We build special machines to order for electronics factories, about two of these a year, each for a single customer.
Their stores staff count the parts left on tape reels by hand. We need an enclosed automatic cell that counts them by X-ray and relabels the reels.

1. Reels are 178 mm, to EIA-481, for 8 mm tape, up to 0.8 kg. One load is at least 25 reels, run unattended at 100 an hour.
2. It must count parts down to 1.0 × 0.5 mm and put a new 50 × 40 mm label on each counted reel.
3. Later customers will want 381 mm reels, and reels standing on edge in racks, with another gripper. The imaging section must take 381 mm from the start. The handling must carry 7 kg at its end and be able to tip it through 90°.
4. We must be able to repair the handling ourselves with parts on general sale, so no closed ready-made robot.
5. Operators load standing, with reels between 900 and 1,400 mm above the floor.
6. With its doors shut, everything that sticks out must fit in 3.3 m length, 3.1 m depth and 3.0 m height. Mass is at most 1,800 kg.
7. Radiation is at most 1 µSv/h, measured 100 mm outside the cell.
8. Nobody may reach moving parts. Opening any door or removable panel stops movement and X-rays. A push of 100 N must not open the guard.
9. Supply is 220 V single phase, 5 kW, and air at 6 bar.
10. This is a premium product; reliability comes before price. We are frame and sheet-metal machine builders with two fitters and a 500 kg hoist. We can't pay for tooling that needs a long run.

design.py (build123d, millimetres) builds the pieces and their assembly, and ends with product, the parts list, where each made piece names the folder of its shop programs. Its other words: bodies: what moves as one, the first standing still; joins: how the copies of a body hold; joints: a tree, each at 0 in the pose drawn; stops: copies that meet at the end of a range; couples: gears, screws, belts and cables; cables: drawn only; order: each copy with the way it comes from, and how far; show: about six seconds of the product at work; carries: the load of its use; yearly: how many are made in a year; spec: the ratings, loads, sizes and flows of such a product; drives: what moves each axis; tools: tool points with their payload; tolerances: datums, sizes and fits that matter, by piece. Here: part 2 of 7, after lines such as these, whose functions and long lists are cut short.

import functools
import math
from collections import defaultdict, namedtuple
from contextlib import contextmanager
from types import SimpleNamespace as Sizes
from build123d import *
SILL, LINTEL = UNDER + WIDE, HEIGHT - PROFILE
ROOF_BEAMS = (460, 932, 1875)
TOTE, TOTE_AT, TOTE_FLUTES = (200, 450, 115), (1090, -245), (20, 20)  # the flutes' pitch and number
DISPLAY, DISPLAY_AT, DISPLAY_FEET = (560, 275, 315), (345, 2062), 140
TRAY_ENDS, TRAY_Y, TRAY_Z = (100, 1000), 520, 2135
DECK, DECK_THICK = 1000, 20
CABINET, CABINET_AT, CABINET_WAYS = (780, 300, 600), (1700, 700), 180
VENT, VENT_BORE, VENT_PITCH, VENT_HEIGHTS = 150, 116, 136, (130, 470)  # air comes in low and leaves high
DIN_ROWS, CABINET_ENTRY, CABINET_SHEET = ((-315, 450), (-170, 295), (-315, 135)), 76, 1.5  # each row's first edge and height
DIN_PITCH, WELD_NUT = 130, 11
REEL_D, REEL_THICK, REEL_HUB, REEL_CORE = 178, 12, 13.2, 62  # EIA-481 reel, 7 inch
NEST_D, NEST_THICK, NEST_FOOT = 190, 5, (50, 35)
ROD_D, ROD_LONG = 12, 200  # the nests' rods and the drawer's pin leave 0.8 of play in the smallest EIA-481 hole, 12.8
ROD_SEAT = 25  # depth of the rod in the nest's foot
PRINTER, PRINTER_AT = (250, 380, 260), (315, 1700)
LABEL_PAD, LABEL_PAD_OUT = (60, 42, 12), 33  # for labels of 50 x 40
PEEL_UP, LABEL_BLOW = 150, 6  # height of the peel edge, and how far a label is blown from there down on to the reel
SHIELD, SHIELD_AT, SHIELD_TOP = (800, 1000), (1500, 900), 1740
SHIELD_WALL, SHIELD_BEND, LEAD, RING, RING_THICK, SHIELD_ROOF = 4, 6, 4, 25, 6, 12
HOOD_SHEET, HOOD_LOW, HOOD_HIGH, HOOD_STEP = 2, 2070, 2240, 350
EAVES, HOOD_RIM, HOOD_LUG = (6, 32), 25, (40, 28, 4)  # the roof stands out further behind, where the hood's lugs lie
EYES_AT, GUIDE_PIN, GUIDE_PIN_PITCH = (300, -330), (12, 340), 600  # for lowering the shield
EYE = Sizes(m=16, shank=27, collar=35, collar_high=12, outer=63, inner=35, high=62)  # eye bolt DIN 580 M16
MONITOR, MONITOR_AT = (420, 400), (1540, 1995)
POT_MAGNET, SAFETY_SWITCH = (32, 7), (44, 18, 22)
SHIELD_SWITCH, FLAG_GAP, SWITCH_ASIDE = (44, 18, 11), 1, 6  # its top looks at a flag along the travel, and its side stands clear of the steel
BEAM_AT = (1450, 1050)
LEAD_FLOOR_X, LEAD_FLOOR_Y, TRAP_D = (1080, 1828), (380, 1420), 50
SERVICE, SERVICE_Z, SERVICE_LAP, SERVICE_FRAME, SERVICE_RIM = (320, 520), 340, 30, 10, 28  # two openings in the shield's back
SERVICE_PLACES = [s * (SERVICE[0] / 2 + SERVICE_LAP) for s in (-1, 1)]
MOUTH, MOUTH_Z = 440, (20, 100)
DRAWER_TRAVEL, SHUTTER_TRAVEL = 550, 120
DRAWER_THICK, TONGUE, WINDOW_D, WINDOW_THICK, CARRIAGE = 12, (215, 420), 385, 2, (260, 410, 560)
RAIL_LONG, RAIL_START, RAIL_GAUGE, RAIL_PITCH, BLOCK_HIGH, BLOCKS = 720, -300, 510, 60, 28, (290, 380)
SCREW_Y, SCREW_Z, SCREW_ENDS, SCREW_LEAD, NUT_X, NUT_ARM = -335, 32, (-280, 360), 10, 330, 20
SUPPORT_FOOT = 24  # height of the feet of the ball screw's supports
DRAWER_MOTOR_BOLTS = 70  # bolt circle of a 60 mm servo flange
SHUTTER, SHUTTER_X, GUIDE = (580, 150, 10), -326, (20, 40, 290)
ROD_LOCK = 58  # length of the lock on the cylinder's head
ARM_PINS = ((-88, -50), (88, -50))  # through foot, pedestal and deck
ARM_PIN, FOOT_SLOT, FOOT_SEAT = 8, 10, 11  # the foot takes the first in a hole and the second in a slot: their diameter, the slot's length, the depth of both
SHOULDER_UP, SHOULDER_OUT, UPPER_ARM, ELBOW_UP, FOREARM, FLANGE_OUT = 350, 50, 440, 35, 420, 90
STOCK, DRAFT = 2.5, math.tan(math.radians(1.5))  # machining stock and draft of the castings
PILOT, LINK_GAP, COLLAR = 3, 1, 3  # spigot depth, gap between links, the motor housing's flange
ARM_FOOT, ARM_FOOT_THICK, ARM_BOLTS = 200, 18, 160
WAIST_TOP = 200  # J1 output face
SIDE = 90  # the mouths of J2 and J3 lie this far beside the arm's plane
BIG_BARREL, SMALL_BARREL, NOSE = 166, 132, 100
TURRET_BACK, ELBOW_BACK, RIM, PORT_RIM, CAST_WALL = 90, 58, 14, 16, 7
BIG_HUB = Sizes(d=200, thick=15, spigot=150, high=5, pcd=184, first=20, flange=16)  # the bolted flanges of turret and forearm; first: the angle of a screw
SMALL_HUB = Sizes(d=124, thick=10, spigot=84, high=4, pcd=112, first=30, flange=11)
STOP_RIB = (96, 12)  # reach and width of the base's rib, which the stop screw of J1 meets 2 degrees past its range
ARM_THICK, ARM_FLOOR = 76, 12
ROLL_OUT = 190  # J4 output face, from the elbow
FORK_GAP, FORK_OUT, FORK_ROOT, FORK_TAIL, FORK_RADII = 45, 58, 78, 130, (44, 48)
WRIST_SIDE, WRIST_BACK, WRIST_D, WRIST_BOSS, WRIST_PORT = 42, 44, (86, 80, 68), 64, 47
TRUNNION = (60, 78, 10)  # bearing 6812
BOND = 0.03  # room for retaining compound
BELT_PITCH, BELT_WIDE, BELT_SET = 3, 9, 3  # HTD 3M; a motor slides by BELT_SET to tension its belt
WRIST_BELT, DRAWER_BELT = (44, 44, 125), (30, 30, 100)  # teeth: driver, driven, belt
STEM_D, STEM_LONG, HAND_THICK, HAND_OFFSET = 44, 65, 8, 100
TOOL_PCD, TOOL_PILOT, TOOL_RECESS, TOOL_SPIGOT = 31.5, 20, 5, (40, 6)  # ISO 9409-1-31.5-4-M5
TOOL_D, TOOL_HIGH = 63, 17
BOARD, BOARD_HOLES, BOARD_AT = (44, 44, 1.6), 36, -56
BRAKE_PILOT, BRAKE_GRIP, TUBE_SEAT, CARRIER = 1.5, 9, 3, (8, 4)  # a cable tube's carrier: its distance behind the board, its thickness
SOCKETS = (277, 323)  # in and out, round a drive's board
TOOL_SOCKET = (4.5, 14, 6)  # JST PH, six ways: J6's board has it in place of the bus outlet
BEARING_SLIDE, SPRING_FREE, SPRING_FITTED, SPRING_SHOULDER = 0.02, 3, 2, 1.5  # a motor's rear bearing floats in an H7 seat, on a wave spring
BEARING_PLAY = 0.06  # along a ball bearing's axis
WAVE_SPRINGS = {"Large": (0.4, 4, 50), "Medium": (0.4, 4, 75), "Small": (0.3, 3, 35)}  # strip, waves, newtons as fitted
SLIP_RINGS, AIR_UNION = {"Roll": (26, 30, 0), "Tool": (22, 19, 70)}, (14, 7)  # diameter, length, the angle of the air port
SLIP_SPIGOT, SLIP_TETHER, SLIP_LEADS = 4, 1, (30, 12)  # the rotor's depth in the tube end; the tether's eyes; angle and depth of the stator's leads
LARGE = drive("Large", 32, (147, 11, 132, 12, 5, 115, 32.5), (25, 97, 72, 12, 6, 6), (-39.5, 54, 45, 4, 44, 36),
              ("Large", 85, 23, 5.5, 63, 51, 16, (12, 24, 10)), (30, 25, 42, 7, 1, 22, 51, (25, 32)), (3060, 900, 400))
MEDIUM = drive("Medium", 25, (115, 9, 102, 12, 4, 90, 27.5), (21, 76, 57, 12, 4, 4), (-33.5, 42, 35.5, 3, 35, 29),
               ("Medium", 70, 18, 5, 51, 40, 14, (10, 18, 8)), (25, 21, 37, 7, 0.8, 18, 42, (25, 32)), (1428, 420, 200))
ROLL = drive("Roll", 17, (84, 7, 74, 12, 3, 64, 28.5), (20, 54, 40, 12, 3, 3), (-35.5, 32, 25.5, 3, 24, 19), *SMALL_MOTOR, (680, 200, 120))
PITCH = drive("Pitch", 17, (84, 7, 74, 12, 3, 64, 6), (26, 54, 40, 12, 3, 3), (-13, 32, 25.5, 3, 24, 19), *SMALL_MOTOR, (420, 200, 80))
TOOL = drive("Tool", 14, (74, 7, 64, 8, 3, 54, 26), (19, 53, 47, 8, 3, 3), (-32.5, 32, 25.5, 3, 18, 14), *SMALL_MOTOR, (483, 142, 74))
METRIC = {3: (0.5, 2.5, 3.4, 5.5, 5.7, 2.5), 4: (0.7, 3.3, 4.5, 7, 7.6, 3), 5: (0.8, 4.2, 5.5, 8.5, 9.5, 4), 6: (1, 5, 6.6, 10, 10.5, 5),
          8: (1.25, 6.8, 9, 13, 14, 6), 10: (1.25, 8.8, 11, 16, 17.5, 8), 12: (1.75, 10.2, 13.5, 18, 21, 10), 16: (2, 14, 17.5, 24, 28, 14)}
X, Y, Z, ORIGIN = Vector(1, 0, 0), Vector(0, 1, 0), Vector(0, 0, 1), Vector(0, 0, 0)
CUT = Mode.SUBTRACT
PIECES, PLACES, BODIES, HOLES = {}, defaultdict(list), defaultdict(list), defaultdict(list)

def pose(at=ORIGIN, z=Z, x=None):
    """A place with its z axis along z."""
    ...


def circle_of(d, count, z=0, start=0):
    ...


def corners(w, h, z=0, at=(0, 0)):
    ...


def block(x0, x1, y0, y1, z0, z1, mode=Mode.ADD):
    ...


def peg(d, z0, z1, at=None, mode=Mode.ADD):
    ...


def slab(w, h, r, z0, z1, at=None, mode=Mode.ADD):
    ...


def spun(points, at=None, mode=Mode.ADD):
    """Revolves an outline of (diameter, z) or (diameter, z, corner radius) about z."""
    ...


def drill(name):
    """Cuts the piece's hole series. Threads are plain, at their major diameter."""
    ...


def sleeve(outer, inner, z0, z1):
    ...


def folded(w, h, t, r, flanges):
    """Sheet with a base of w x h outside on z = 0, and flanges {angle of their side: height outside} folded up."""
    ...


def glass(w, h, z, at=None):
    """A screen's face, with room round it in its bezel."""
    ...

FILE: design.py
def make_tote():
    w, long, high = TOTE
    with BuildPart() as tote:
        with BuildSketch():
            RectangleRounded(w - 12, long - 12, 8)
        extrude(amount=high, taper=-1)
        slab(w, long, 10, high - 10, high)
        with BuildSketch():
            with GridLocations(0, TOTE_FLUTES[0], 1, TOTE_FLUTES[1] - 1):  # fluted sides
                RectangleRounded(w - 4, TOTE_FLUTES[0] / 2, 1.5)
            with GridLocations(w - 27, long - 27, 2, 2):  # corner posts
                RectangleRounded(25, 25, 9)
        extrude(amount=high - 10)
        block(-55, 55, -long / 2, 0, 25, 90)  # card holder
        with BuildSketch(Plane.XY.offset(3)):
            RectangleRounded(w - 18, long - 18, 5)
            with GridLocations(w - 18, TOTE_FLUTES[0], 2, TOTE_FLUTES[1]):  # ribs for dividers
                Rectangle(3, 2, mode=CUT)
        extrude(amount=high, mode=CUT)
    return tote.part


def make_mouse():
    with BuildPart() as mouse:
        with BuildSketch(Plane.YZ):
            with BuildLine():
                Polyline((-55, 12), (-55, 0), (55, 0), (55, 10))
                ThreePointArc((55, 10), (-10, 34), (-55, 12))
            make_face()
        extrude(amount=31, both=True)
        slab(62, 110, 28, 0, 40, mode=Mode.INTERSECT)
        peg(18, -3, 3, pose((0, 28, 21), X))  # its wheel
    return mouse.part


def make_display():
    w, deep, high = DISPLAY
    with BuildPart() as case:
        slab(w, deep, 6, 25, 25 + high)
        slab(w - 20, high - 20, 1, -1, 0, pose((0, -deep / 2, 25 + high / 2), -Y), CUT)
        with GridLocations(DISPLAY_FEET, 1, 2, 1):
            Box(50, 200, 25, align=(Align.CENTER, Align.CENTER, Align.MIN))
        drill("Display")
    return case.part


def make_display_glass():
    w, deep, high = DISPLAY
    return glass(w - 20, high - 20, 0, pose((0, -deep / 2, 25 + high / 2), -Y))


def make_wire_tray():
    first, count = TRAY_ENDS[0] + 25, (TRAY_ENDS[1] - TRAY_ENDS[0]) // 50
    with BuildPart() as tray:
        with BuildSketch(Plane.YZ.offset(first)) as hoop:
            Polygon((-54.5, 32), (-54.5, -4.5), (54.5, -4.5), (54.5, 32), (51, 32), (51, -1), (-51, -1), (-51, 32), align=None)
        wire = Solid.extrude(hoop.sketch.face(), X * 3.5)
        add([Pos(50 * k, 0, 0) * wire for k in range(count)], clean=False)
        for y, z in ((-30, 0), (0, 0), (30, 0), (-50, 28), (50, 28)):
            block(*TRAY_ENDS, y - 1.75, y + 1.75, z - 1.75, z + 1.75)
        for x in ROOF_BEAMS[:2]:  # hangers
            block(x - 10, x + 10, 51, 55, -5, LINTEL - TRAY_Z)
            block(x - 10, x + 10, -35, 55, -5, -1)
            block(x - 10, x + 10, 51, 85, LINTEL - TRAY_Z - 4, LINTEL - TRAY_Z)
        drill("Wire tray")
    return tray.part


# ================================================================ table and stations: pieces
COVER_SPOTS = [Vector(p.X, 0, p.Y) for p in corners(CABINET[0] - 24, CABINET[2] - 24, at=(0, CABINET[2] / 2))]
VENTS = [pose((s * CABINET[0] / 2, 0, z), X * s, Y * s) for s, z in zip((1, -1), VENT_HEIGHTS)]


def weld_nuts(name):
    """Metal for the M5 threads of rails and earth terminals."""
    for hole in HOLES[name]:
        if hole.m == 5:
            peg(12, 0, WELD_NUT, pose(hole.at, hole.along))


def make_control_cabinet():
    w, deep, high = CABINET
    with BuildPart() as box:
        block(-w / 2, w / 2, 20 - deep / 2, deep / 2, 0, high)
        block(1.5 - w / 2, w / 2 - 1.5, 21.5 - deep / 2, deep / 2 - 1.5, 1.5, high - 1.5, CUT)
        block(24 - w / 2, w / 2 - 24, -deep / 2, 0, 24, high - 24, CUT)
        for spot in COVER_SPOTS:  # weld nuts
            peg(12, 20 - deep / 2, 28 - deep / 2, pose(spot, Y))
        block(25 - w / 2, w / 2 - 25, deep / 2 - 20, deep / 2 - 17, 25, high - 25)  # mounting plate on four studs
        for spot in corners(w - 90, high - 90, at=(0, high / 2)):
            peg(12, deep / 2 - 18, deep / 2 - 1, pose((spot.X, 0, spot.Y), Y))
        weld_nuts("Control cabinet")
        drill("Control cabinet")
    return box.part


def make_cabinet_cover():
    w, deep, high = CABINET
    with BuildPart() as door:
        block(-w / 2, w / 2, -deep / 2, 20 - deep / 2, 0, high)
        block(1.5 - w / 2, w / 2 - 1.5, 1.5 - deep / 2, 20 - deep / 2, 1.5, high - 1.5, CUT)
        for spot in COVER_SPOTS:
            peg(12, -deep / 2, 20 - deep / 2, pose(spot, Y))
        weld_nuts("Cabinet cover")
        drill("Cabinet cover")
    return door.part


def louvred_hood(name, deep):
    """A flanged hood over a round opening, with louvres in its face."""
    with BuildPart() as hood:
        slab(VENT, VENT, 5, 0, 4)
        slab(VENT_BORE + 8, VENT_BORE + 8, 8, 4, deep)
        peg(VENT_BORE, 0, deep - 3, mode=CUT)
        with BuildSketch(Plane.XY.offset(deep)), GridLocations(1, 10, 1, 11):
            SlotOverall(VENT_BORE - 6, 6)
        extrude(amount=-3, mode=CUT)
        drill(name)
    return hood.part


def make_filter_fan():
    with BuildPart() as fan:
        add(louvred_hood("Filter fan", 42))
        peg(46, 2, 28)
        with PolarLocations(0, 4, 45):
            block(0, VENT_BORE / 2 + 1, -2, 2, 2, 6)
        with PolarLocations(38, 7), Locations(Pos(0, 0, 17) * Rot(35, 0, 0)):
            Box(36, 26, 1.5)
    return fan.part


def make_exit_grille():
    return louvred_hood("Exit grille", 16)


def make_earth_lug():
    with BuildPart() as lug:
        peg(11, 0, 1)
        block(0, 12, -2.5, 2.5, 0, 1)
        peg(5, 11, 20, pose((0, 0, 2.5), X))
        drill("Earth lug")
    return lug.part


def make_toothed_washer():
    return sleeve(10, 5.3, 0, 1)


def cable_entry(name):
    """A plate that closes the cabinet's hole, and seals and grips each cable."""
    d, wall = CABINET_ENTRY, CABINET_SHEET
    with BuildPart() as plate:
        spun([(0, -wall - 2), (d - 0.6, -wall - 2), (d + 1, -wall), (d, -wall), (d, 0), (d + 6, 0), (d + 6, 3, 1), (0, 3)])
        drill(name)
    return plate.part


def make_upper_entry_plate():
    return cable_entry("Upper entry plate")


def make_lower_entry_plate():
    return cable_entry("Lower entry plate")


def make_cord_gland():
    with BuildPart() as gland:
        spun([(14, -10), (20, -10), (20, 0), (24, 0), (24, 28, 4), (13, 28), (13, 18), (14, 18)])
        with BuildSketch():
            RegularPolygon(12, 6, major_radius=False)
            Circle(7, mode=CUT)
        extrude(amount=5)
    return gland.part


def make_gland_nut():
    with BuildPart() as nut:
        with BuildSketch(Plane.XY.offset(-CABINET_SHEET)):
            RegularPolygon(13, 6, major_radius=False)
            Circle(10, mode=CUT)
        extrude(amount=-6)
    return nut.part


def make_din_rail():
    with BuildPart() as rail:  # EN 60715, 35 x 7.5
        with BuildSketch(Plane.YZ):
            half = [(13.5, 0), (13.5, 6.5), (17.5, 6.5), (17.5, 7.5), (12.5, 7.5), (12.5, 1)]
            Polygon(*half, *[(-x, y) for x, y in half[::-1]], align=None)
        extrude(amount=350, both=True)
        drill("DIN rail")
    return rail.part


TERMINAL_PITCH = 10


def terminals(wide):
    return (wide - 4) // TERMINAL_PITCH


def make_device(name):
    w, high, deep = DEVICES[name][:3]
    with BuildPart() as device:
        block(-w / 2, w / 2, -high / 2, high / 2, 4, deep)
        block(-w, w, -17.5, 17.5, 6.5, 7.5, CUT)
        block(-w, w, -17, 17, 0, 7.5, CUT)
        for s in (-1, 1):  # the arms that snap over the rail, and the terminal rows
            block(-w, w, s * 16, s * 17.5, 6.5, 24, CUT)
            block(-w, w, s * 19, s * 20.5, 0, 24, CUT)
            block(-w, w, s * (high / 2 - 14), s * high, deep - 22, deep, CUT)
            with Locations((0, s * (high / 2 - 7), deep - 22)), GridLocations(TERMINAL_PITCH, 1, terminals(w), 1):
                Cylinder(2.5, 6, mode=CUT)
        if HOLES[name]:  # a heavy one has ears
            for s in (-1, 1):
                block(-w / 2, w / 2, s * (high / 2 - 20), s * (high / 2 + 14), 0, 4)
            drill(name)
    return device.part


def make_mains_plug():
    with BuildPart() as plug:  # IEC 60309, 32 A
        spun([(0, 0), (24, 0), (48, 30), (52, 90), (66, 95), (66, 105), (57, 105), (57, 150), (51, 150), (51, 112), (0, 112)])
        with Locations((0, 0, 112)), PolarLocations(12.5, 3):
            Cylinder(3, 34, align=(Align.CENTER, Align.CENTER, Align.MIN))
    return plug.part


def make_air_coupling():
    with BuildPart() as nipple:  # ISO 6150 B
        spun([(5, 0), (13, 0), (17, 6), (17, 26), (11, 28), (11, 38), (8, 40), (11, 42), (8, 50), (5, 50)])
    return nipple.part


def make_air_unit():
    with BuildPart() as unit:
        slab(70, 190, 5, 0, 4)
        block(-25, 25, -75, -25, 4, 100)  # filter, regulator and dump valve
        peg(36, 100, 140, Pos(0, -50))
        peg(40, 25, 40, pose((0, -50, 70), X))
        for y in (0, 20, 40, 60):  # valves of shutter, hand, label pad and rod lock
            block(-30, 30, y - 9, y + 9, 4, 62)
        block(-22, 22, -25, 72, 4, 30)
        drill("Air unit")
    return unit.part


def make_printer_base():
    """The label runs over the peel edge and under the pad, whose bracket stands beside the slot."""
    (w, long, _), (wide, deep, thick) = PRINTER, LABEL_PAD
    face, pad, under = -long / 2, -long / 2 - LABEL_PAD_OUT, PEEL_UP + 0.5
    edge, top = pad + deep / 2 + 0.5, under + thick
    with BuildPart() as base:
        slab(w, long, 12, 0, PEEL_UP)
        with BuildSketch(Plane.YZ):
            Polygon((face, PEEL_UP), (edge, PEEL_UP), (edge, PEEL_UP - 0.6), (face, PEEL_UP - 2), align=None)
        extrude(amount=wide / 2, both=True)
        slab(wide, deep, 3, under, top, Pos(0, pad))
        with BuildSketch(Plane.YZ.offset(-80)):
            Polygon((face, PEEL_UP - 40), (face, PEEL_UP), (face - 4, top + 10), (pad - 10, top + 10), (pad - 10, top), (face - 12, top), (face - 12, PEEL_UP - 40), align=None)
        extrude(amount=14)
        block(-80, 20, pad - 10, pad + 10, top, top + 10)
        drill("Printer base")
    return base.part


def make_printer_lid():
    w, long, high = PRINTER
    with BuildPart() as lid:
        slab(w, long, 12, PEEL_UP, high)
        fillet(lid.faces().sort_by(Axis.Z)[-1].edges(), 10)
        block(-60, 60, -long / 2, 30 - long / 2, PEEL_UP, PEEL_UP + 8, CUT)
    return lid.part


def reel(tape, spoke):
    """Tape is wound to that diameter; each flange has three windows between its spokes."""
    rim = REEL_THICK - 1.6
    with BuildPart() as part:
        spun([(REEL_HUB, 0), (REEL_D, 0), (REEL_D, 1.6), (tape, 1.6), (tape, rim), (REEL_D, rim), (REEL_D, REEL_THICK), (REEL_HUB, REEL_THICK)])
        with BuildSketch(Plane.XY, Plane.XY.offset(rim)):
            Circle(REEL_D / 2 - 12)
            Circle(REEL_CORE / 2, mode=CUT)
            with PolarLocations(REEL_D / 4, 3, 30):
                Rectangle(REEL_D / 2, spoke, mode=CUT)
        extrude(amount=1.6, mode=CUT)
    return part.part


def make_reel():
    return reel(REEL_D - 14, 50)


def make_black_reel():
    return reel(REEL_CORE - 2, 16)


def make_nest_plate():
    with BuildPart() as plate:
        peg(NEST_D, 0, NEST_THICK)
        drill("Nest plate")
    return plate.part


def turned(name):
    with BuildPart() as part:
        spun(TURNED[name])
        drill(name)
    return part.part


TURNED = {
    "Nest foot": [(9, 0), (NEST_FOOT[0] - 2, 0), (NEST_FOOT[0], 1), (NEST_FOOT[0], NEST_FOOT[1] - 1), (NEST_FOOT[0] - 2, NEST_FOOT[1]), (ROD_D + 1.1, NEST_FOOT[1]),
                  (ROD_D + 0.1, NEST_FOOT[1] - 0.5), (ROD_D + 0.1, NEST_FOOT[1] - ROD_SEAT), (9, NEST_FOOT[1] - ROD_SEAT)],
    "Nest rod": [(0, -NEST_THICK - ROD_SEAT), (ROD_D - 0.6, -NEST_THICK - ROD_SEAT), (ROD_D, 0.3 - NEST_THICK - ROD_SEAT), (ROD_D, ROD_LONG - 8), (6, ROD_LONG), (0, ROD_LONG)],
    "Drawer pin": [(0, 0), (ROD_D - 0.6, 0), (ROD_D, 0.3), (ROD_D, REEL_THICK), (6, REEL_THICK + 8), (0, REEL_THICK + 8)],
    "Guide pin": [(0, 0), (GUIDE_PIN[0] - 0.6, 0), (GUIDE_PIN[0], 0.3), (GUIDE_PIN[0], GUIDE_PIN[1] - 12), (5, GUIDE_PIN[1]), (0, GUIDE_PIN[1])],
}

SHELL_HIGH = SHIELD_TOP - DECK - RING_THICK
HOOD = (SHIELD[0], SHIELD[1] + 2 * HOOD_SHEET)  # between its sides, and over its ends
HOOD_FOOT = SHIELD_TOP + SHIELD_ROOF


def make_front_shell():
    with BuildPart() as shell:
        folded(SHIELD[1], SHELL_HIGH, SHIELD_WALL, SHIELD_BEND, dict.fromkeys((0, 180), SHIELD[0] / 2))
        slab(MOUTH, MOUTH_Z[1] - MOUTH_Z[0], 6, 0, SHIELD_WALL, Pos(BEAM_AT[1] - SHIELD_AT[1], sum(MOUTH_Z) / 2 - RING_THICK - SHELL_HIGH / 2), CUT)
    return shell.part


def make_back_shell():
    with BuildPart() as shell:
        folded(SHIELD[1], SHELL_HIGH, SHIELD_WALL, SHIELD_BEND, dict.fromkeys((0, 180), SHIELD[0] / 2))
        for x in SERVICE_PLACES:
            slab(*SERVICE, 4, 0, SHIELD_WALL, Pos(x, SERVICE_Z - RING_THICK - SHELL_HIGH / 2), CUT)
    return shell.part


def make_shield_ring():
    with BuildPart() as ring:
        slab(SHIELD[0] + 2 * RING, SHIELD[1] + 2 * RING, 10, 0, RING_THICK)
        slab(SHIELD[0] - 2 * SHIELD_WALL, SHIELD[1] - 2 * SHIELD_WALL, SHIELD_BEND, 0, RING_THICK, mode=CUT)
        drill("Shield ring")
    return ring.part


def make_shield_roof():
    with BuildPart() as roof:
        slab(*(size + sum(EAVES) for size in SHIELD), 5, 0, SHIELD_ROOF, Pos((X + Y) * (EAVES[1] - EAVES[0]) / 2))
        drill("Shield roof")
    return roof.part


def make_lifting_eye():
    wire = (EYE.outer - EYE.inner) / 2
    with BuildPart() as eye:
        spun([(0, -EYE.shank), (EYE.m - 2, -EYE.shank), (EYE.m, 1 - EYE.shank), (EYE.m, 0), (EYE.collar, 0), (EYE.collar, EYE.collar_high / 2), (wire / 2, EYE.collar_high), (0, EYE.collar_high)])
        with Locations(pose(Z * (EYE.high - EYE.outer / 2), Y)):
            Torus((EYE.outer - wire) / 2, wire / 2)
    return eye.part


def lead_lining(side):
    w, deep = (size - 2 * SHIELD_WALL for size in SHIELD)
    with BuildPart() as lining:
        slab(w - 0.2, deep - 0.2, SHIELD_BEND, 0.5, SHIELD_TOP - DECK)
        slab(w - 2 * LEAD, deep - 2 * LEAD, SHIELD_BEND - LEAD, 0, SHIELD_TOP - DECK, mode=CUT)
        block(0, -side * w, -deep, deep, 0, SHIELD_TOP, CUT)
        with Locations((-w / 2, BEAM_AT[1] - SHIELD_AT[1], sum(MOUTH_Z) / 2)):
            Box(4 * LEAD, MOUTH, MOUTH_Z[1] - MOUTH_Z[0], mode=CUT)
        with Locations(*[(w / 2, y, SERVICE_Z) for y in SERVICE_PLACES]):
            Box(4 * LEAD, *SERVICE, mode=CUT)
    return lining.part


def make_front_lining():
    return lead_lining(-1)


def make_back_lining():
    return lead_lining(1)


def make_cable_trap():
    with BuildPart() as trap:  # too long and narrow for rays from the reel to pass
        spun([(TRAP_D - 10, -96), (TRAP_D - 0.2, -96), (TRAP_D - 0.2, 0), (TRAP_D + 20, 0), (TRAP_D + 20, LEAD), (TRAP_D - 10, LEAD, 2)])
    return trap.part


def hood_outline(inset=0):
    """The hood's side, from its front lower corner."""
    back, step, tall, low = (size - inset for size in (HOOD[1], HOOD_STEP, HOOD_HIGH - HOOD_FOOT, HOOD_LOW - HOOD_FOOT))
    return [Vector(p) for p in ((inset, inset), (back, inset), (back, low), (step, low), (step, tall), (inset, tall))]


def hood_side(name, inset=0, rim=0):
    with BuildPart() as side:
        with BuildSketch() as outline:
            Polygon(*hood_outline(inset), align=None)
            fillet(outline.vertices().sort_by_distance(hood_outline()[-1])[0], 2 * HOOD_SHEET)
            if rim:
                Polygon(*hood_outline(rim), align=None, mode=CUT)
        extrude(amount=HOOD_SHEET)
        drill(name)
    return side.part


def make_hood_side():
    return hood_side("Hood side")


def make_hood_frame():
    return hood_side("Hood frame", rim=HOOD_RIM)


def make_hood_cover():
    return hood_side("Hood cover", inset=HOOD_LUG[2] + 2)


def make_large_washer():
    return sleeve(18, 6.4, 0, 1.6)


def make_hood_front():
    with BuildPart() as front:
        folded(HOOD[0], HOOD_HIGH - HOOD_FOOT, HOOD_SHEET, HOOD_SHEET, {270: HOOD_STEP})
        drill("Hood front")
    return front.part


def make_hood_top():
    with BuildPart() as top:
        folded(HOOD[0], HOOD[1] - HOOD_STEP + HOOD_SHEET, HOOD_SHEET, HOOD_SHEET, {270: HOOD_HIGH - HOOD_LOW})
        drill("Hood top")
    return top.part


def make_monitor():
    with BuildPart() as monitor:
        slab(130, 130, 10, 0, 25)
        slab(*MONITOR, 8, 25, 70)
        slab(MONITOR[0] - 30, MONITOR[1] - 70, 1, 69, 70, Pos(0, 20), CUT)
        drill("Monitor")
    return monitor.part


def make_monitor_glass():
    return glass(MONITOR[0] - 30, MONITOR[1] - 70, 70, Pos(0, 20))


def make_junction_box():
    with BuildPart() as box:
        slab(250, 100, 8, 0, 75)
        fillet(box.faces().sort_by(Axis.Z)[-1].edges(), 5)
        with BuildSketch(Plane.XY.offset(55)):  # the lid's seam
            RectangleRounded(252, 102, 9)
            RectangleRounded(248, 98, 7, mode=CUT)
        extrude(amount=1.5, mode=CUT)
        with BuildSketch(Plane.XY.offset(75)), GridLocations(24, 0, 9, 1):  # its ribs
            RectangleRounded(6, 80, 2)
        extrude(amount=2)
        drill("Junction box")
    return box.part


def make_leak_probe():
    with BuildPart() as probe:
        slab(46, 50, 14, 1, 20)
        fillet(probe.faces().sort_by(Axis.Z)[-1].edges(), 5)
        peg(POT_MAGNET[0] + 1, 0, POT_MAGNET[1], mode=CUT)
        drill("Leak probe")
    return probe.part

def make_pot_magnet():
    d, high = POT_MAGNET
    with BuildPart() as magnet:
        spun([(0, 0), (d, 0), (d, high, 1), (5, high), (5, high + 8), (0, high + 8)])
    return magnet.part


def make_x_ray_source():
    with BuildPart() as source:
        slab(280, 200, 10, 0, 10)
        slab(220, 150, 25, 10, 220)
        with Locations((0, 0, 220)), GridLocations(20, 1, 9, 1):
            Box(4, 110, 40)
        peg(40, 0, 6, mode=CUT)
        drill("X ray source")
    return source.part


def make_source_controller():
    with BuildPart() as controller:
        slab(400, 220, 6, 0, 8)
        slab(350, 210, 8, 8, 300)
        drill("Source controller")
    return controller.part


def make_collimator():
    with BuildPart() as cone:
        spun([(40, 0), (120, 0), (120, 8), (74, 8), (92, 60), (72, 60)])
        drill("Collimator")
    return cone.part


def make_camera():
    with BuildPart() as camera:
        slab(70, 36, 4, 0, 4)
        slab(42, 36, 4, 4, 48)
        spun([(0, 48), (30, 48), (30, 78), (24, 78), (24, 75), (0, 75)])
        drill("Camera")
    return camera.part


def make_detector():
    with BuildPart() as detector:
        slab(460, 460, 8, 0, 15)
        slab(430, 430, 2, 14.5, 15, mode=CUT)
        drill("Detector")
    return detector.part


def make_guide_rail():
    with BuildPart() as rail:
        block(0, RAIL_LONG, -7.5, 7.5, 0, 15)
        for s in (-1, 1):
            block(0, RAIL_LONG, s * 5.5, s * 7.5, 7, 11, CUT)
        drill("Guide rail")
    return rail.part


def make_guide_block():
    with BuildPart() as carriage:
        block(-19.7, 19.7, -17, 17, 4.3, BLOCK_HIGH)
        block(-30.7, 30.7, -16.5, 16.5, 4.8, BLOCK_HIGH - 1)  # end caps with wipers
        block(-31, 31, -7.55, 7.55, 0, 15.05, CUT)
        for s in (-1, 1):
            block(-30.7, 30.7, s * 5.55, s * 8, 7.05, 10.95)
        drill("Guide block")
    return carriage.part


def make_drawer():
    (nose, wide), (neck, tail, across) = TONGUE, CARRIAGE
    half = [(-nose, wide / 2), (neck, wide / 2), (neck, across / 2), (tail, across / 2)]
    with BuildPart() as drawer:
        with BuildSketch() as plan:
            Polygon(*[(x, -y) for x, y in half], *half[::-1], align=None)
            fillet(plan.vertices().group_by(Axis.X)[0], 30)
            Circle(WINDOW_D / 2, mode=CUT)
        extrude(amount=DRAWER_THICK)
        drill("Drawer")
    return drawer.part


def make_drawer_window():
    with BuildPart() as window:
        peg(WINDOW_D + 26, 0, WINDOW_THICK)
        drill("Drawer window")
    return window.part


def make_bumper():
    with BuildPart() as bumper:
        slab(16, 22, 2, 0, 40)
        drill("Bumper")
    return bumper.part


def make_ball_screw():
    a, b = SCREW_ENDS
    with BuildPart() as screw:
        spun([(0, a - 16), (10, a - 16), (10, a), (16, a), (16, b), (12, b), (12, b + 31), (10, b + 31), (10, b + 58), (0, b + 58)])
    return screw.part


def make_ball_nut():
    with BuildPart() as nut:
        peg(48, 0, 10)
        Box(48, 40, 30, mode=Mode.INTERSECT)
        peg(28, -47, 0)
        Hole(8.05)
        drill("Ball nut")
    return nut.part


NUT_SEAT = (-CARRIAGE[2] / 2 - SCREW_Y - 1, BLOCK_HIGH + DRAWER_THICK - SCREW_Z, 33)  # the face that lies on the drawer: its inner corner and its width


def make_nut_bracket():
    edge, top, wide = NUT_SEAT
    with BuildPart() as bracket:
        with BuildSketch():
            Polygon((-27, -26), (edge, -26), (edge, top), (edge + wide, top), (edge + wide, top + NUT_ARM), (-27, top + NUT_ARM), align=None)
            Circle(14.25, mode=CUT)
        extrude(amount=20)
        drill("Nut bracket")
    return bracket.part


def support(name, long, bearing):
    with BuildPart() as housing:
        block(-30, 30, -SCREW_Z, SUPPORT_FOOT - SCREW_Z, 0, long)
        block(-18, 18, -SCREW_Z, 18, 0, long)
        Hole(bearing / 2 + 0.2)
        drill(name)
    return housing.part


def make_fixed_support():
    return support("Fixed support", 23, 17)


def make_fixed_support_ring():
    with BuildPart() as ring:
        spun([(12, 0), (17, 0), (17, 23.3), (21, 23.3), (21, 31), (12, 31)])  # with the lock nut
    return ring.part


def make_floating_support():
    return support("Floating support", 19, 15)


def make_floating_support_ring():
    return sleeve(15, 9.97, 6, 14)


def make_drawer_motor_plate():
    with BuildPart() as plate:
        with BuildSketch():
            with Locations((0, -SCREW_Z)):
                Rectangle(104, 20, align=(Align.CENTER, Align.MIN))
                Rectangle(68, SCREW_Z + 34, align=(Align.CENTER, Align.MIN))
            SlotOverall(50.5 + BELT_SET, 50.5, mode=CUT)
            with PolarLocations(DRAWER_MOTOR_BOLTS / 2, 4, 45, rotate=False):
                SlotOverall(4.5 + BELT_SET, 4.5, mode=CUT)
        extrude(amount=12)
        drill("Drawer motor plate")
    return plate.part


def servo_case(name, size, long, pilot, shaft):
    """The flange's face is on z = 0, and the shaft looks up."""
    with BuildPart() as case:
        slab(size, size, size / 8, -long, 0)
        peg(pilot, 0, 2.5)
        peg(0.45 * size + 0.6, 9.7 - long, -9.7, mode=CUT)
        Hole(shaft / 2 + 0.05)
        drill(name)
    return case.part


def servo_shaft(size, long, shaft, out):
    with BuildPart() as rotor:
        peg(shaft, 1 - long, out)
        peg(0.45 * size, 10 - long, -10)
    return rotor.part


def servo_cap(size, z0, z1):
    with BuildPart() as cap:
        slab(size - 1, size - 1, size / 6, z0, z1)
    return cap.part


def make_drawer_motor():
    return servo_case("Drawer motor", 60, 72, 50, 11)


def make_drawer_motor_shaft():
    return servo_shaft(60, 72, 11, 30)


def make_drawer_encoder():
    return servo_cap(60, -100, -72)


def pitch_radius(teeth):
    return teeth * BELT_PITCH / (2 * math.pi)


def belt_span(driver, driven, teeth):
    r1, r2, span = pitch_radius(driver), pitch_radius(driven), 100
    for _ in range(9):
        a = math.asin((r1 - r2) / span)
        span = (teeth * BELT_PITCH - r1 * (math.pi + 2 * a) - r2 * (math.pi - 2 * a)) / (2 * math.cos(a))
    return span


def belt(driver, driven, teeth):
    """Round the driver at the origin and the driven pulley on +x; its teeth lie in the pulleys' grooves"""
    span = belt_span(driver, driven, teeth)
    with BuildPart() as loop:
        with BuildSketch():
            for out, mode in ((0.8, Mode.ADD), (-0.38, CUT)):
                add(stadium((0, pitch_radius(driver) + out), (span, pitch_radius(driven) + out)), mode=mode)
        extrude(amount=BELT_WIDE / 2, both=True)
    return loop.part


def stadium(a, b):
    """The face round two circles on the x axis, each (x, radius)."""
    s = (a[1] - b[1]) / (b[0] - a[0])
    p, q = ((x + r * s, r * math.sqrt(1 - s * s)) for x, r in (a, b))
    low_p, low_q = (p[0], -p[1]), (q[0], -q[1])
    return Face(Wire([Edge.make_line(low_p, low_q), Edge.make_three_point_arc(low_q, (b[0] + b[1], 0), q), Edge.make_line(q, p), Edge.make_three_point_arc(p, (a[0] - a[1], 0), low_p)]))


PULLEY_HUB, PULLEY_FACE, PULLEY_FLANGE = 7.5, 10.3, 1.2
BELT_MIDDLE = PULLEY_HUB + PULLEY_FLANGE + PULLEY_FACE / 2


def pulley(name, teeth, bore, hub=0):
    tip, face = pitch_radius(teeth) - 0.38, PULLEY_HUB + PULLEY_FLANGE
    with BuildPart() as wheel:
        with BuildSketch(Plane.XY.offset(face)):
            Circle(tip)
            with PolarLocations(tip - 0.35, teeth):
                Circle(0.93, mode=CUT)
        extrude(amount=PULLEY_FACE)
        for z in (PULLEY_HUB, face + PULLEY_FACE):
            peg(2 * tip + 4, z, z + PULLEY_FLANGE)
        peg(*((hub, 0, PULLEY_HUB) if hub else (33, PULLEY_HUB + 4, 30)), mode=Mode.ADD if hub else CUT)
        Hole(bore / 2)
        drill(name)
    return wheel.part


def make_drawer_motor_pulley():
    return pulley("Drawer motor pulley", DRAWER_BELT[0], 11, 22)


def make_drawer_pulley():
    return pulley("Drawer pulley", DRAWER_BELT[1], 10, 22)


def make_drawer_belt():
    return belt(*DRAWER_BELT)


GROOVE = (SHUTTER[2] + 1.2, 12.3)  # the shutter is plate as rolled, EN 10029 class A


def make_shutter_guide():
    with BuildPart() as guide:
        block(-GUIDE[0] / 2, GUIDE[0] / 2, 0, GUIDE[1], 0, GUIDE[2])
        block(-GROOVE[0] / 2, GROOVE[0] / 2, 0, GROOVE[1], 0, GUIDE[2], CUT)
        drill("Shutter guide")
    return guide.part


def make_lead_sheet(name):
    w, h, t = LEAD_SHEETS[name]
    with BuildPart() as lead:
        block(-w / 2, w / 2, -h / 2, h / 2, 0, t)
        drill(name)
    return lead.part


LEAD_SHEETS = {"Beam stop": (470, 470, LEAD), "Shutter lead": (SHUTTER[0] - 28, SHUTTER[1], LEAD), "Seam strip": (50, SHIELD_TOP - DECK - 2, LEAD),
               "Lead floor": (LEAD_FLOOR_X[1] - LEAD_FLOOR_X[0], LEAD_FLOOR_Y[1] - LEAD_FLOOR_Y[0], LEAD / 2)}
CYLINDER, ROD_OUT = 94 + SHUTTER_TRAVEL, ROD_LOCK + 26 + SHUTTER_TRAVEL  # ISO 15552, 32 mm


def make_shutter_cylinder():
    """The rod lock stands on its head, z = 0: a spring clamps the rod, and air at the third port frees it."""
    with BuildPart() as body:
        slab(44, 44, 6, -CYLINDER, 0)
        for z in (-28, -CYLINDER):
            slab(47, 47, 5, z, z + 28)
            peg(9.7, 15, 24, pose((0, 0, z + 14), X), CUT)
        slab(50, 50, 5, 0, ROD_LOCK)
        peg(9.7, 15, 26, pose((0, 0, ROD_LOCK / 2), X), CUT)
        peg(30, ROD_LOCK, ROD_LOCK + 18)
        block(-3, 3, 22, 27, 30 - CYLINDER, 56 - CYLINDER)  # the reed switch that reports the shutter open
        peg(32, 28 - CYLINDER, -28, mode=CUT)
        peg(12.2, -28, ROD_LOCK + 18, mode=CUT)
        drill("Shutter cylinder")
    return body.part


def make_shutter_rod():
    with BuildPart() as rod:
        peg(31.8, 28 + SHUTTER_TRAVEL - CYLINDER, -28)
        peg(12, -28, ROD_OUT)
        peg(10, ROD_OUT, ROD_OUT + 22)
    return rod.part


def proximity_switch(name, long, wide, high):
    with BuildPart() as switch:
        slab(long, wide, 3, 0, high)
        drill(name)
    return switch.part


def make_safety_switch():
    return proximity_switch("Safety switch", *SAFETY_SWITCH)


def make_shield_switch():
    return proximity_switch("Shield switch", *SHIELD_SWITCH)


# ================================================================ joint drives: pieces
def reducer_housing(d, name):
    with BuildPart() as case:
        body, boss = d.body - 0.03, max(d.body - 0.03, d.out_d + 4.5)
        spun([(d.shaft + 0.9, -d.depth), (body - 1.6, -d.depth), (body, 0.8 - d.depth), (body, 0), (d.od, 0), (d.od, d.flange), (boss, d.flange), (boss, d.mouth - 0.8),
              (boss - 1.6, d.mouth), (d.out_d + 0.9, d.mouth), (d.out_d + 0.9, 2), (d.shaft + 0.9, 2)])
        drill(name)
    return case.part


def reducer_output(d, name):
    seat = d.out - TUBE_SEAT
    with BuildPart() as disc:  # on its crossed rollers
        spun([(d.shaft + 0.9, 2.3), (d.out_d - 0.03, 2.3), (d.out_d - 0.03, d.out - 0.5), (d.out_d - 1, d.out), (d.collar, d.out), (d.collar, seat), (d.shaft + 5, seat), (d.shaft + 5, seat - 4), (d.shaft + 0.9, seat - 4)])
        drill(name)
    return disc.part


def reducer_seal(d):
    return sleeve(d.shaft + 5, d.shaft - 0.8, d.out - TUBE_SEAT - 4, d.out - TUBE_SEAT - 1)


def reducer_input(d, name):
    top = d.out - TUBE_SEAT - 0.5
    with BuildPart() as shaft:
        spun([(d.bore, d.low), (d.in_d - 0.03, d.low), (d.in_d - 0.03, -d.depth - 0.4), (d.shaft, -d.depth - 0.4), (d.shaft, top), (d.bore, top)])
        drill(name)
    return shaft.part


def stator(d):
    """The motor's pieces have z = 0 at the top of the stack."""
    with BuildPart() as stack:
        peg(d.stator, -d.stack, 0)
        Hole(d.gap / 2)
        with Locations((0, 0, -d.stack / 2)), PolarLocations(d.gap / 2, 18):
            Box(2.4, 1.2, d.stack, mode=CUT)
    return stack.part


def windings(d):
    with BuildPart() as coils:
        for z, way in ((0, 1), (-d.stack, -1)):
            spun([(d.gap + 2.6, z), (d.stator - 6, z), (d.stator - 6, z + way * d.coil, 1.5), (d.gap + 2.6, z + way * d.coil, 1.5)])
    return coils.part


def rotor(d):
    with BuildPart() as magnets:
        peg(d.gap - 1.2, -d.stack - 1, 1)
        Hole(d.rotor / 2)
        with Locations((0, 0, -d.stack / 2)), PolarLocations(d.gap / 2 - 0.6, 10):
            Box(5, 0.5, d.stack + 2, mode=CUT)
    return magnets.part


def inner_ring(bore, outside, wide):
    """Its row of balls is drawn as a ridge, which runs in the outer ring's groove"""
    land, low, high = bore + 0.32 * (outside - bore), 0.3 * wide, 0.7 * wide
    with BuildPart() as ring:
        spun([(bore, 0), (land, 0), (land, low), (land + 1.6, low), (land + 1.6, high), (land, high), (land, wide), (bore, wide)])
    return ring.part


def outer_ring(bore, outside, wide):
    land, low, high = bore + 0.32 * (outside - bore) + 0.4, 0.3 * wide - BEARING_PLAY / 2, 0.7 * wide + BEARING_PLAY / 2
    with BuildPart() as ring:
        spun([(outside, 0), (outside, wide), (land, wide), (land, high), (land + 1.6, high), (land + 1.6, low), (land, low), (land, 0)])
    return ring.part


def wave_spring(d):
    """It stands on the housing's shoulder, z = 0, and presses on the bearing's outer ring. Its crests are drawn a little into both."""
    t, waves, _ = WAVE_SPRINGS[d.motor]
    swing, count = (SPRING_FITTED - t) / 2 + 0.15, 8 * waves
    heights = [(SPRING_FITTED - t) / 2 + swing * math.cos(2 * math.pi * waves * k / count) for k in range(count)]
    rims = [Edge.make_spline([p + Z * z for p, z in zip(circle_of(across, count), heights)], periodic=True, parameters=list(range(count + 1))) for across in spring_rims(d)]
    with BuildPart() as spring:
        add(Solid.extrude(Face.make_surface_from_curves(*rims), Z * t))
    return spring.part


def spring_rims(d):
    return d.bearing - 0.5, d.bearing - 5


def slip_ring_stator(d):
    """Behind the drive's rear end, z = 0. A tether of spring strip under the carrier's screws keeps it from turning; the air union is at its back."""
    (across, long, port), (angle, depth) = SLIP_RINGS[d.name], SLIP_LEADS
    front, inlet = 0.4 - SLIP_TETHER, -long - AIR_UNION[1] / 2
    with BuildPart() as body:
        peg(across, -long, front)
        peg(AIR_UNION[0], -long - AIR_UNION[1], -long)
        with BuildSketch(Plane.XY.offset(-SLIP_TETHER)), PolarLocations(d.bolt / 2, 3):
            Rectangle(d.bolt, 4)
        extrude(amount=SLIP_TETHER + front)
        for spot in circle_of(2 * d.bolt, 3):
            peg(7, -SLIP_TETHER, 0, Pos(spot))
        slab(d.bolt + 1, 6, 1, -depth - 6, 6 - depth, Rot(0, 0, angle) * Pos((d.bolt + 1) / 2, 0))
        peg(d.tube + 0.1, 2 - long, front, mode=CUT)
        peg(2.5, inlet, front, mode=CUT)
        peg(4, -2, AIR_UNION[0], pose(Z * inlet, X.rotate(Axis.Z, port), Z), CUT)
        drill(d.name + " slip ring stator")
    return body.part


def slip_ring_rotor(d):
    """Its leads and its hose start in the hollow of its spigot."""
    end = 2.1 - SLIP_RINGS[d.name][1]
    with BuildPart() as core:
        spun([(2.5, end), (d.tube, end), (d.tube, -0.4), (d.tube + 2, -0.4), (d.tube + 2, 0), (d.tube, 0), (d.tube, SLIP_SPIGOT - 0.3), (d.tube - 0.6, SLIP_SPIGOT), (d.tube - 2, SLIP_SPIGOT), (d.tube - 2, 0), (2.5, 0)])
    return core.part


def lead_way(d):
    """Where the motor's leads pass the end wall, the brake and the board."""
    return Rot(0, 0, 60) * Pos((d.stator - 5 - lead_d(d)) / 2, 0)


def lead_d(d):
    return math.ceil(d.stator / 10)


def lining_d(d):
    return d.stator - 8 - 2 * lead_d(d)


def brake(d):
    """Brake, motor encoder and board have z = 0 at the motor housing's back."""
    room = lining_d(d) + 1
    with BuildPart() as body:
        spun([(d.axle + 9, 0), (d.stator + 2, 0), (d.stator + 2, -d.brake), (d.axle + 9, -d.brake), (d.axle + 9, -5.2), (room, -5.2), (room, -1.8), (d.axle + 9, -1.8)])
        peg(lead_d(d), -d.brake, 0, lead_way(d), CUT)
        drill(d.motor + " brake")
    return body.part


def brake_disc(d):
    """Its hub stops on the bearing's inner ring, and takes the torque by the shaft's flat."""
    bore, nose, end = d.tail + 0.05, d.floor - d.bearing_wide - d.back, -d.brake - 0.5
    with BuildPart() as disc:
        spun([(bore, nose), (d.axle + 2.6, nose), (d.axle + 2.6, -0.5), (d.axle + 7, -0.5), (d.axle + 7, -2), (lining_d(d), -2), (lining_d(d), -5), (d.axle + 7, -5), (d.axle + 7, end), (bore, end)])
        block(-6, 6, bore / 2 - d.flat, bore / 2, end, -0.5)
    return disc.part


def encoder_ring(d):
    with BuildPart() as ring:
        peg(d.axle + 14, -d.brake - 5, -d.brake - 0.5)
        Hole((d.tail + 0.05) / 2)
        drill(d.motor + " encoder ring")
    return ring.part


def output_ring(d):
    """The output's encoder, and the cable tube's end and carrier, have z = 0 at the drive's rear end."""
    return sleeve(d.tube_bearing[0] + 7, d.tube_bearing[0] + 0.05, sum(CARRIER) - 2.5, sum(CARRIER) - 1)


def tube_carrier(d):
    outside = d.tube_bearing[1]
    with BuildPart() as spider:
        with BuildSketch():
            Circle(outside / 2 + 3)
            with PolarLocations(d.bolt / 2, 3):
                SlotCenterToCenter(d.bolt, 8)
            Circle((outside + BOND) / 2, mode=CUT)
        extrude(amount=CARRIER[1])
        drill(d.motor + " tube carrier")
    return spider.part


def make_large_tube_carrier():
    return tube_carrier(LARGE)


def make_medium_tube_carrier():
    return tube_carrier(MEDIUM)


def make_small_tube_carrier():
    return tube_carrier(ROLL)


def board_name(d):
    return (d.name if d is TOOL else d.motor) + " drive board"


def drive_board(d):
    top = -d.brake - 6
    back = top - BOARD[2]
    with BuildPart() as board:
        peg(d.stator + 2, back, top)
        Hole(d.tube / 2 + 1)
        for spot in circle_of(2 * d.bolt, 3):  # steel stand-offs, soldered through it
            peg(6, back - CARRIER[0], -d.brake, Pos(spot))
        for angle, size in zip((180, *SOCKETS), (d.socket, d.socket, TOOL_SOCKET if d is TOOL else d.socket)):  # power stage and two keyed sockets
            with Locations(Rot(0, 0, angle) * Pos(d.bolt - 3, 0, back - size[2] / 2)):
                Box(*size)
        block(d.axle / 2 + 2, d.axle / 2 + 7, -3, 3, top, top + 0.7)  # the readers of the two encoders
        block(d.tube_bearing[0] / 2, d.tube_bearing[0] / 2 + 4, -2, 2, back - 0.7, back)
        peg(lead_d(d), top - 6, top, lead_way(d), CUT)
        drill(board_name(d))
    return board.part


def motor_housing_outline(d):
    fit, seat, shoulder, step, end = d.fit - round(d.fit / 1000, 2), d.back + SPRING_SHOULDER, d.stack_top - d.stack, -d.depth - 4, d.back - BRAKE_PILOT
    pilot = [(d.bearing - 4, d.back), (d.stator + 2.05, d.back), (d.stator + 2.05, end + 0.5), (d.stator + 3.05, end)]
    outer = [(d.stator + 6, end), (d.stator + 8, end + 1), (d.stator + 8, step), (fit - 2, step), (fit, step + 1)] if d.fit > d.stator + 10 else [(fit - 2, end), (fit, end + 1)]
    return [*pilot, *outer, (fit, -COLLAR), (d.od, -COLLAR), (d.od, 0), (d.body + 1, 0), (d.body, -0.5), (d.body, -d.depth - 1), (d.stator + 1.05, -d.depth - 1),
            (d.stator + 0.05, -d.depth - 1.5), (d.stator + 0.05, shoulder), (d.stator - 4, shoulder), (d.stator - 4, d.floor), (d.bearing + 1, d.floor), (d.bearing + BEARING_SLIDE, d.floor - 0.5), (d.bearing + BEARING_SLIDE, seat), (d.bearing - 4, seat)]


def rotor_shaft_outline(d):
    """Rotor hub, bearing, brake hub and encoder ring are pushed on in turn, the first to the shoulder and each of the others to the one before."""
    axle, end, neck, seat = d.axle + 0.01, d.board + 1, d.in_pcd - METRIC[d.in_m][3] - 1, d.floor - d.bearing_wide
    return [(d.way, end), (d.tail - 0.8, end), (d.tail, end + 0.4), (d.tail, seat), (axle, seat + 0.6), (axle, d.stack_top + 1), (neck, d.stack_top + 1), (neck, d.low - 4),
            (d.in_d + 4, d.low - 4), (d.in_d + 4, d.low + 2), (d.in_d + 0.8, d.low + 2), (d.in_d, d.low + 1.6), (d.in_d, d.low), (d.way, d.low)]


def rotor_shaft(d):
    with BuildPart() as shaft:
        spun(rotor_shaft_outline(d))
        block(-d.axle, d.axle, d.tail / 2 - d.flat, d.axle, d.board, d.back, CUT)
        drill(d.motor + " rotor shaft")
    return shaft.part


def rotor_hub_outline(d):
    """Between the shaft and the motor's rotor; z = 0 at the top of the stack."""
    bore, seat, low, nose = d.axle + 0.05, d.rotor - BOND, -d.stack - 1, d.floor - d.stack_top
    return [(bore, nose), (d.axle + 2.2, nose), (d.axle + 2.8, nose + 0.3), (d.axle + 2.8, low - 1.5), (d.rotor + 3, low - 1.5), (d.rotor + 4, low - 1), (d.rotor + 4, low),
            (seat, low), (seat, 0.5), (seat - 1, 1), (bore + 1, 1), (bore, 0.5)]


def tube_collar_outline(d):
    """It centres the cable tube in the reducer's output, whose face is z = 0."""
    rim, neck, bore = d.collar - BOND, d.tube + 4, d.tube + 0.05
    return [(bore + 0.6, -TUBE_SEAT), (rim - 0.6, -TUBE_SEAT), (rim, 0.3 - TUBE_SEAT), (rim, -0.2), (neck, -0.2), (neck, 5.7), (neck - 0.6, 6),
            (d.tube, 6), (d.tube - 2, 5), (d.tube - 2, 4), (bore, 4), (bore, 0.3 - TUBE_SEAT)]


def tube_end_outline(d):
    """The journal of the cable tube's rear bearing, and the hub of the output's encoder. Its mouth takes a slip ring's spigot, or has a lip for the cables."""
    journal, wide, top, bore = d.tube_bearing[0], CARRIER[1], sum(CARRIER) - 1, d.tube + 0.05
    mouth = [(bore, 0.3), (bore + 0.6, 0)] if d.name in SLIP_RINGS else [(bore, 1.5), (d.tube - 2, 1.5), (d.tube - 2, 0.8), (d.tube - 0.4, 0)]
    return [(journal - 0.6, 0), (journal + 0.01, 0.3), (journal + 0.01, wide), (journal + 1.8, wide), (journal + 1.8, wide + 0.5), (journal + 7, wide + 0.5), (journal + 7, top - 1.5),
            (journal, top - 1.5), (journal, top - 0.3), (journal - 0.6, top), (bore + 0.6, top), (bore, top - 0.3), *mouth]


def output_pilot(d):
    """From the cable tube's hole to the face that looks at the reducer, which is z = 0."""
    return [(d.tube + 5, PILOT), (d.out_d, PILOT), (d.out_d, 0.5), (d.out_d + 1, 0)]


def hub_outline(d, hub):
    spigot, top, floor = hub.spigot - 0.06, hub.thick + hub.high, min(hub.thick, ARM_FLOOR)
    return [*output_pilot(d), (hub.d - 1, 0), (hub.d, 0.5), (hub.d, hub.thick), (spigot, hub.thick), (spigot, top - 1), (spigot - 2, top), (hub.spigot - 14, top), (hub.spigot - 15, top - 0.5), (hub.spigot - 15, floor), (d.tube + 5, floor)]


def tool_flange_outline():
    spigot, step, floor = TOOL_SPIGOT[0] - 0.02, TOOL_HIGH - TOOL_SPIGOT[1], TOOL_HIGH - TOOL_RECESS
    return [*output_pilot(TOOL), (TOOL_D - 1, 0), (TOOL_D, 0.5), (TOOL_D, step), (spigot, step), (spigot, TOOL_HIGH - 0.5), (spigot - 1, TOOL_HIGH),
            (TOOL_PILOT + 1, TOOL_HIGH), (TOOL_PILOT, TOOL_HIGH - 0.5), (TOOL_PILOT, floor), (TOOL.tube + 5, floor)]


for sizes in (LARGE, MEDIUM, ROLL, TOOL):
    TURNED[sizes.name + " motor housing"] = motor_housing_outline(sizes)
    TURNED[sizes.motor + " rotor shaft"] = rotor_shaft_outline(sizes)
    TURNED[sizes.motor + " rotor hub"] = rotor_hub_outline(sizes)
    TURNED[sizes.motor + " tube collar"] = tube_collar_outline(sizes)
    TURNED[sizes.motor + " tube end"] = tube_end_outline(sizes)
TURNED["Turret hub"] = hub_outline(LARGE, BIG_HUB)
TURNED["Forearm hub"] = hub_outline(ROLL, SMALL_HUB)
TURNED["Tool flange"] = tool_flange_outline()
TURNED["Trunnion"] = [(36, -PILOT), (WRIST_PORT - 1, -PILOT), (WRIST_PORT - 0.04, 0.5 - PILOT), (WRIST_PORT - 0.04, 0), (TRUNNION[0] - BOND, 0), (TRUNNION[0] - BOND, FORK_OUT - WRIST_SIDE - 1),
                      (TRUNNION[0] - 1, FORK_OUT - WRIST_SIDE), (38, FORK_OUT - WRIST_SIDE), (36, FORK_OUT - WRIST_SIDE - 1)]
TURNED["Hand stem"] = [(14, -4), (TOOL_PILOT - 1, -4), (TOOL_PILOT - 0.04, -3.5), (TOOL_PILOT - 0.04, 0), (STEM_D - 1, 0), (STEM_D, 0.5), (STEM_D, STEM_LONG - 0.5), (STEM_D - 1, STEM_LONG), (14, STEM_LONG)]


# ================================================================ links: pieces
# Each casting is its body less its core. The arm's plane is XZ, which is where the moulds part. The foundry delivers them heat-treated to T6.
def oval(at, along, row, wall):
    """A section of a loft: a superellipse, square to X or Z."""
    s, a, b, wide, full = row
    across, bulge = (X if along == Z else Z), lambda c: math.copysign(abs(c) ** (2 / full), c)
    turns = [2 * math.pi * (k + 0.5) / 20 for k in range(20)]
    points = [Vector(at) + along * s + across * ((a + b) / 2 + ((b - a) / 2 - wall) * bulge(math.cos(t))) + Y * (wide - wall) * bulge(math.sin(t)) for t in turns]
    return Wire([Edge.make_spline(points, periodic=True, parameters=list(range(21)))])


def lofted(rows, along, wall=0, at=ORIGIN):
    return Solid.make_loft([oval(at, along, row, wall) for row in rows])


def barrel(d, y0, y1, mid=0):
    """A drum with stock on both ends, and draft from the parting."""
    return [(0, y0 - STOCK), (d, y0 - STOCK), (d + 2 * DRAFT * max(mid - y0, y1 - mid), mid), (d, y1 + STOCK), (0, y1 + STOCK)]


def core_print(d, face, way):
    """From a face of the casting outward: its stock, and the print that holds the core."""
    return [(d, face + way * (STOCK + 1.5)), (d - 4, face + way * 24), (0, face + way * 30)]


def seat_core(d, mouth, way):
    """The core of a drive's seat, from its print inward. way: toward the mouth."""
    floor, wide, narrow = mouth - way * (d.mouth + COLLAR), d.od + 2 - 2 * STOCK, d.fit - 2 * STOCK
    return [*core_print(wide, mouth, way)[::-1], (wide, floor + way * STOCK, 2.5), (narrow, floor + way * STOCK), (narrow, floor - way * d.land)]


def barrel_core(d, outside, back):
    seat, room, port = seat_core(d, -SIDE, -1), outside - 2 * CAST_WALL, outside - 2 * PORT_RIM
    return [*seat, (room, seat[-1][1], 4), (room + 3, 0), (room, back - RIM, 4), (port, back - RIM), *core_print(port, back, 1)]


def machine_seat(d, unit):
    """Face, counterbore and bore for a drive whose z = 0 lies at unit."""
    spun([(0, -COLLAR - d.land - 2), (d.fit, -COLLAR - d.land - 2), (d.fit, -COLLAR - 0.5), (d.fit + 1, -COLLAR), (d.od + 2, -COLLAR), (d.od + 2, d.mouth), (d.od + 30, d.mouth), (d.od + 30, d.mouth + 6), (0, d.mouth + 6)], unit, CUT)


def machine_pilot(d, face):
    """The recess for a reducer's output, in a face that looks along +z of face, and the bore for the cable tube."""
    spun([(0, -20), (d.tube + 5, -20), (d.tube + 5, -PILOT), (d.out_d, -PILOT), (d.out_d, -0.5), (d.out_d + 1, 0), (0, 0)], face, CUT)


def machine_socket(hub, face):
    spun([(0, -hub.high - 1), (hub.spigot, -hub.high - 1), (hub.spigot, -0.5), (hub.spigot + 1, 0), (hub.d + 8, 0), (hub.d + 8, 8), (0, 8)], face, CUT)


SHOULDER, ACROSS = Vector(SHOULDER_OUT, 0, SHOULDER_UP), pose(ORIGIN, Y)
BASE_TOP, TURRET_FOOT = WAIST_TOP - PILOT - LINK_GAP, WAIST_TOP - PILOT + BIG_HUB.thick
J1_SEAT = Pos(0, 0, WAIST_TOP - LARGE.out)
J2_SEAT = pose(SHOULDER + Y * (LARGE.mouth - SIDE), -Y)
J3_SEAT = pose(Y * (MEDIUM.mouth - SIDE), -Y)
J4_SEAT = pose((ROLL_OUT - ROLL.out, 0, ELBOW_UP), X)
J5_SEAT = pose(Y * (WRIST_SIDE - PILOT + PITCH.out), -Y)
J6_SEAT = pose(X * (FLANGE_OUT - TOOL_HIGH + PILOT - TOOL.out), X, Z)
ARM_IN = -SIDE - LINK_GAP
ARM_MID, ARM_OUT = ARM_IN - ARM_THICK / 2, ARM_IN - ARM_THICK
ARM_ENDS = ((0, BIG_BARREL, LARGE), (UPPER_ARM, SMALL_BARREL, MEDIUM))
NOSE_END, FOREARM_ROOT, WRIST_END = ROLL_OUT - PILOT - LINK_GAP, ROLL_OUT - PILOT + SMALL_HUB.thick - FOREARM, FLANGE_OUT - TOOL_HIGH - LINK_GAP
PITCH_MOTOR_X, PITCH_PLATE_SCREWS, MOTOR_PORT, CABLE_PORT = -belt_span(*WRIST_BELT), (52, 46), 58, (-140, 36)


def base_body():
    with BuildPart() as body:
        with BuildSketch(Plane.XY.offset(-STOCK)):
            RectangleRounded(ARM_FOOT, ARM_FOOT, 20)
        extrude(amount=ARM_FOOT_THICK + STOCK, taper=2)
        spun([(0, 10), (194, 10), (194, ARM_FOOT_THICK), (180, ARM_FOOT_THICK + 4, 8), (BIG_BARREL + 3, 130, 300), (BIG_BARREL, BASE_TOP + STOCK), (0, BASE_TOP + STOCK)])
        with BuildSketch(Plane.XY.offset(BASE_TOP - 1)), Locations((10 - STOP_RIB[0], 0)):
            RectangleRounded(20, STOP_RIB[1], 2)
        extrude(amount=11 - BASE_TOP, taper=-1.05)
    return body.part


def base_core():
    seat = seat_core(LARGE, BASE_TOP, 1)
    with BuildPart() as core:
        spun([*seat, (BIG_BARREL - 15, seat[-1][1], 4), (164, 20), *core_print(166, 0, -1)])
    return core.part


def foot_slot(stock=0):
    """Along the line of the two dowels, so that their distance needn't match."""
    with BuildSketch() as slot, Locations(ARM_PINS[1]):
        SlotOverall(FOOT_SLOT - 2 * stock, ARM_PIN - 2 * stock)
    return slot.sketch

def make_arm_base():
    with BuildPart() as base:
        add(base_body())
        add(base_core(), mode=CUT)
        block(-ARM_FOOT, ARM_FOOT, -ARM_FOOT, ARM_FOOT, -6, 0, CUT)
        machine_seat(LARGE, J1_SEAT)
        extrude(foot_slot(), amount=FOOT_SEAT, dir=Z, mode=CUT)
        drill("Arm base")
    return base.part


def collar(d, face, long, way):
    """A round collar that lies in the parting; the stock on its face is a flat cone, for draft."""
    return [(0, face + way * (STOCK + d / 40)), (d, face + way * STOCK), (d, face - way * (long - 3)), (d - 8, face - way * long), (0, face - way * long)]


def cast_flange(hub, face, neck):
    """A flange that lies in the parting and looks down; both of its sides are flat cones, for draft, and its back blends into the link's neck."""
    back = face + hub.flange
    return [(0, face - STOCK - hub.d / 20), (hub.d, face - STOCK), (hub.d, back, 2), (neck + 6, back + 2, 4), (neck - 38, back + 24), (0, back + 24)]
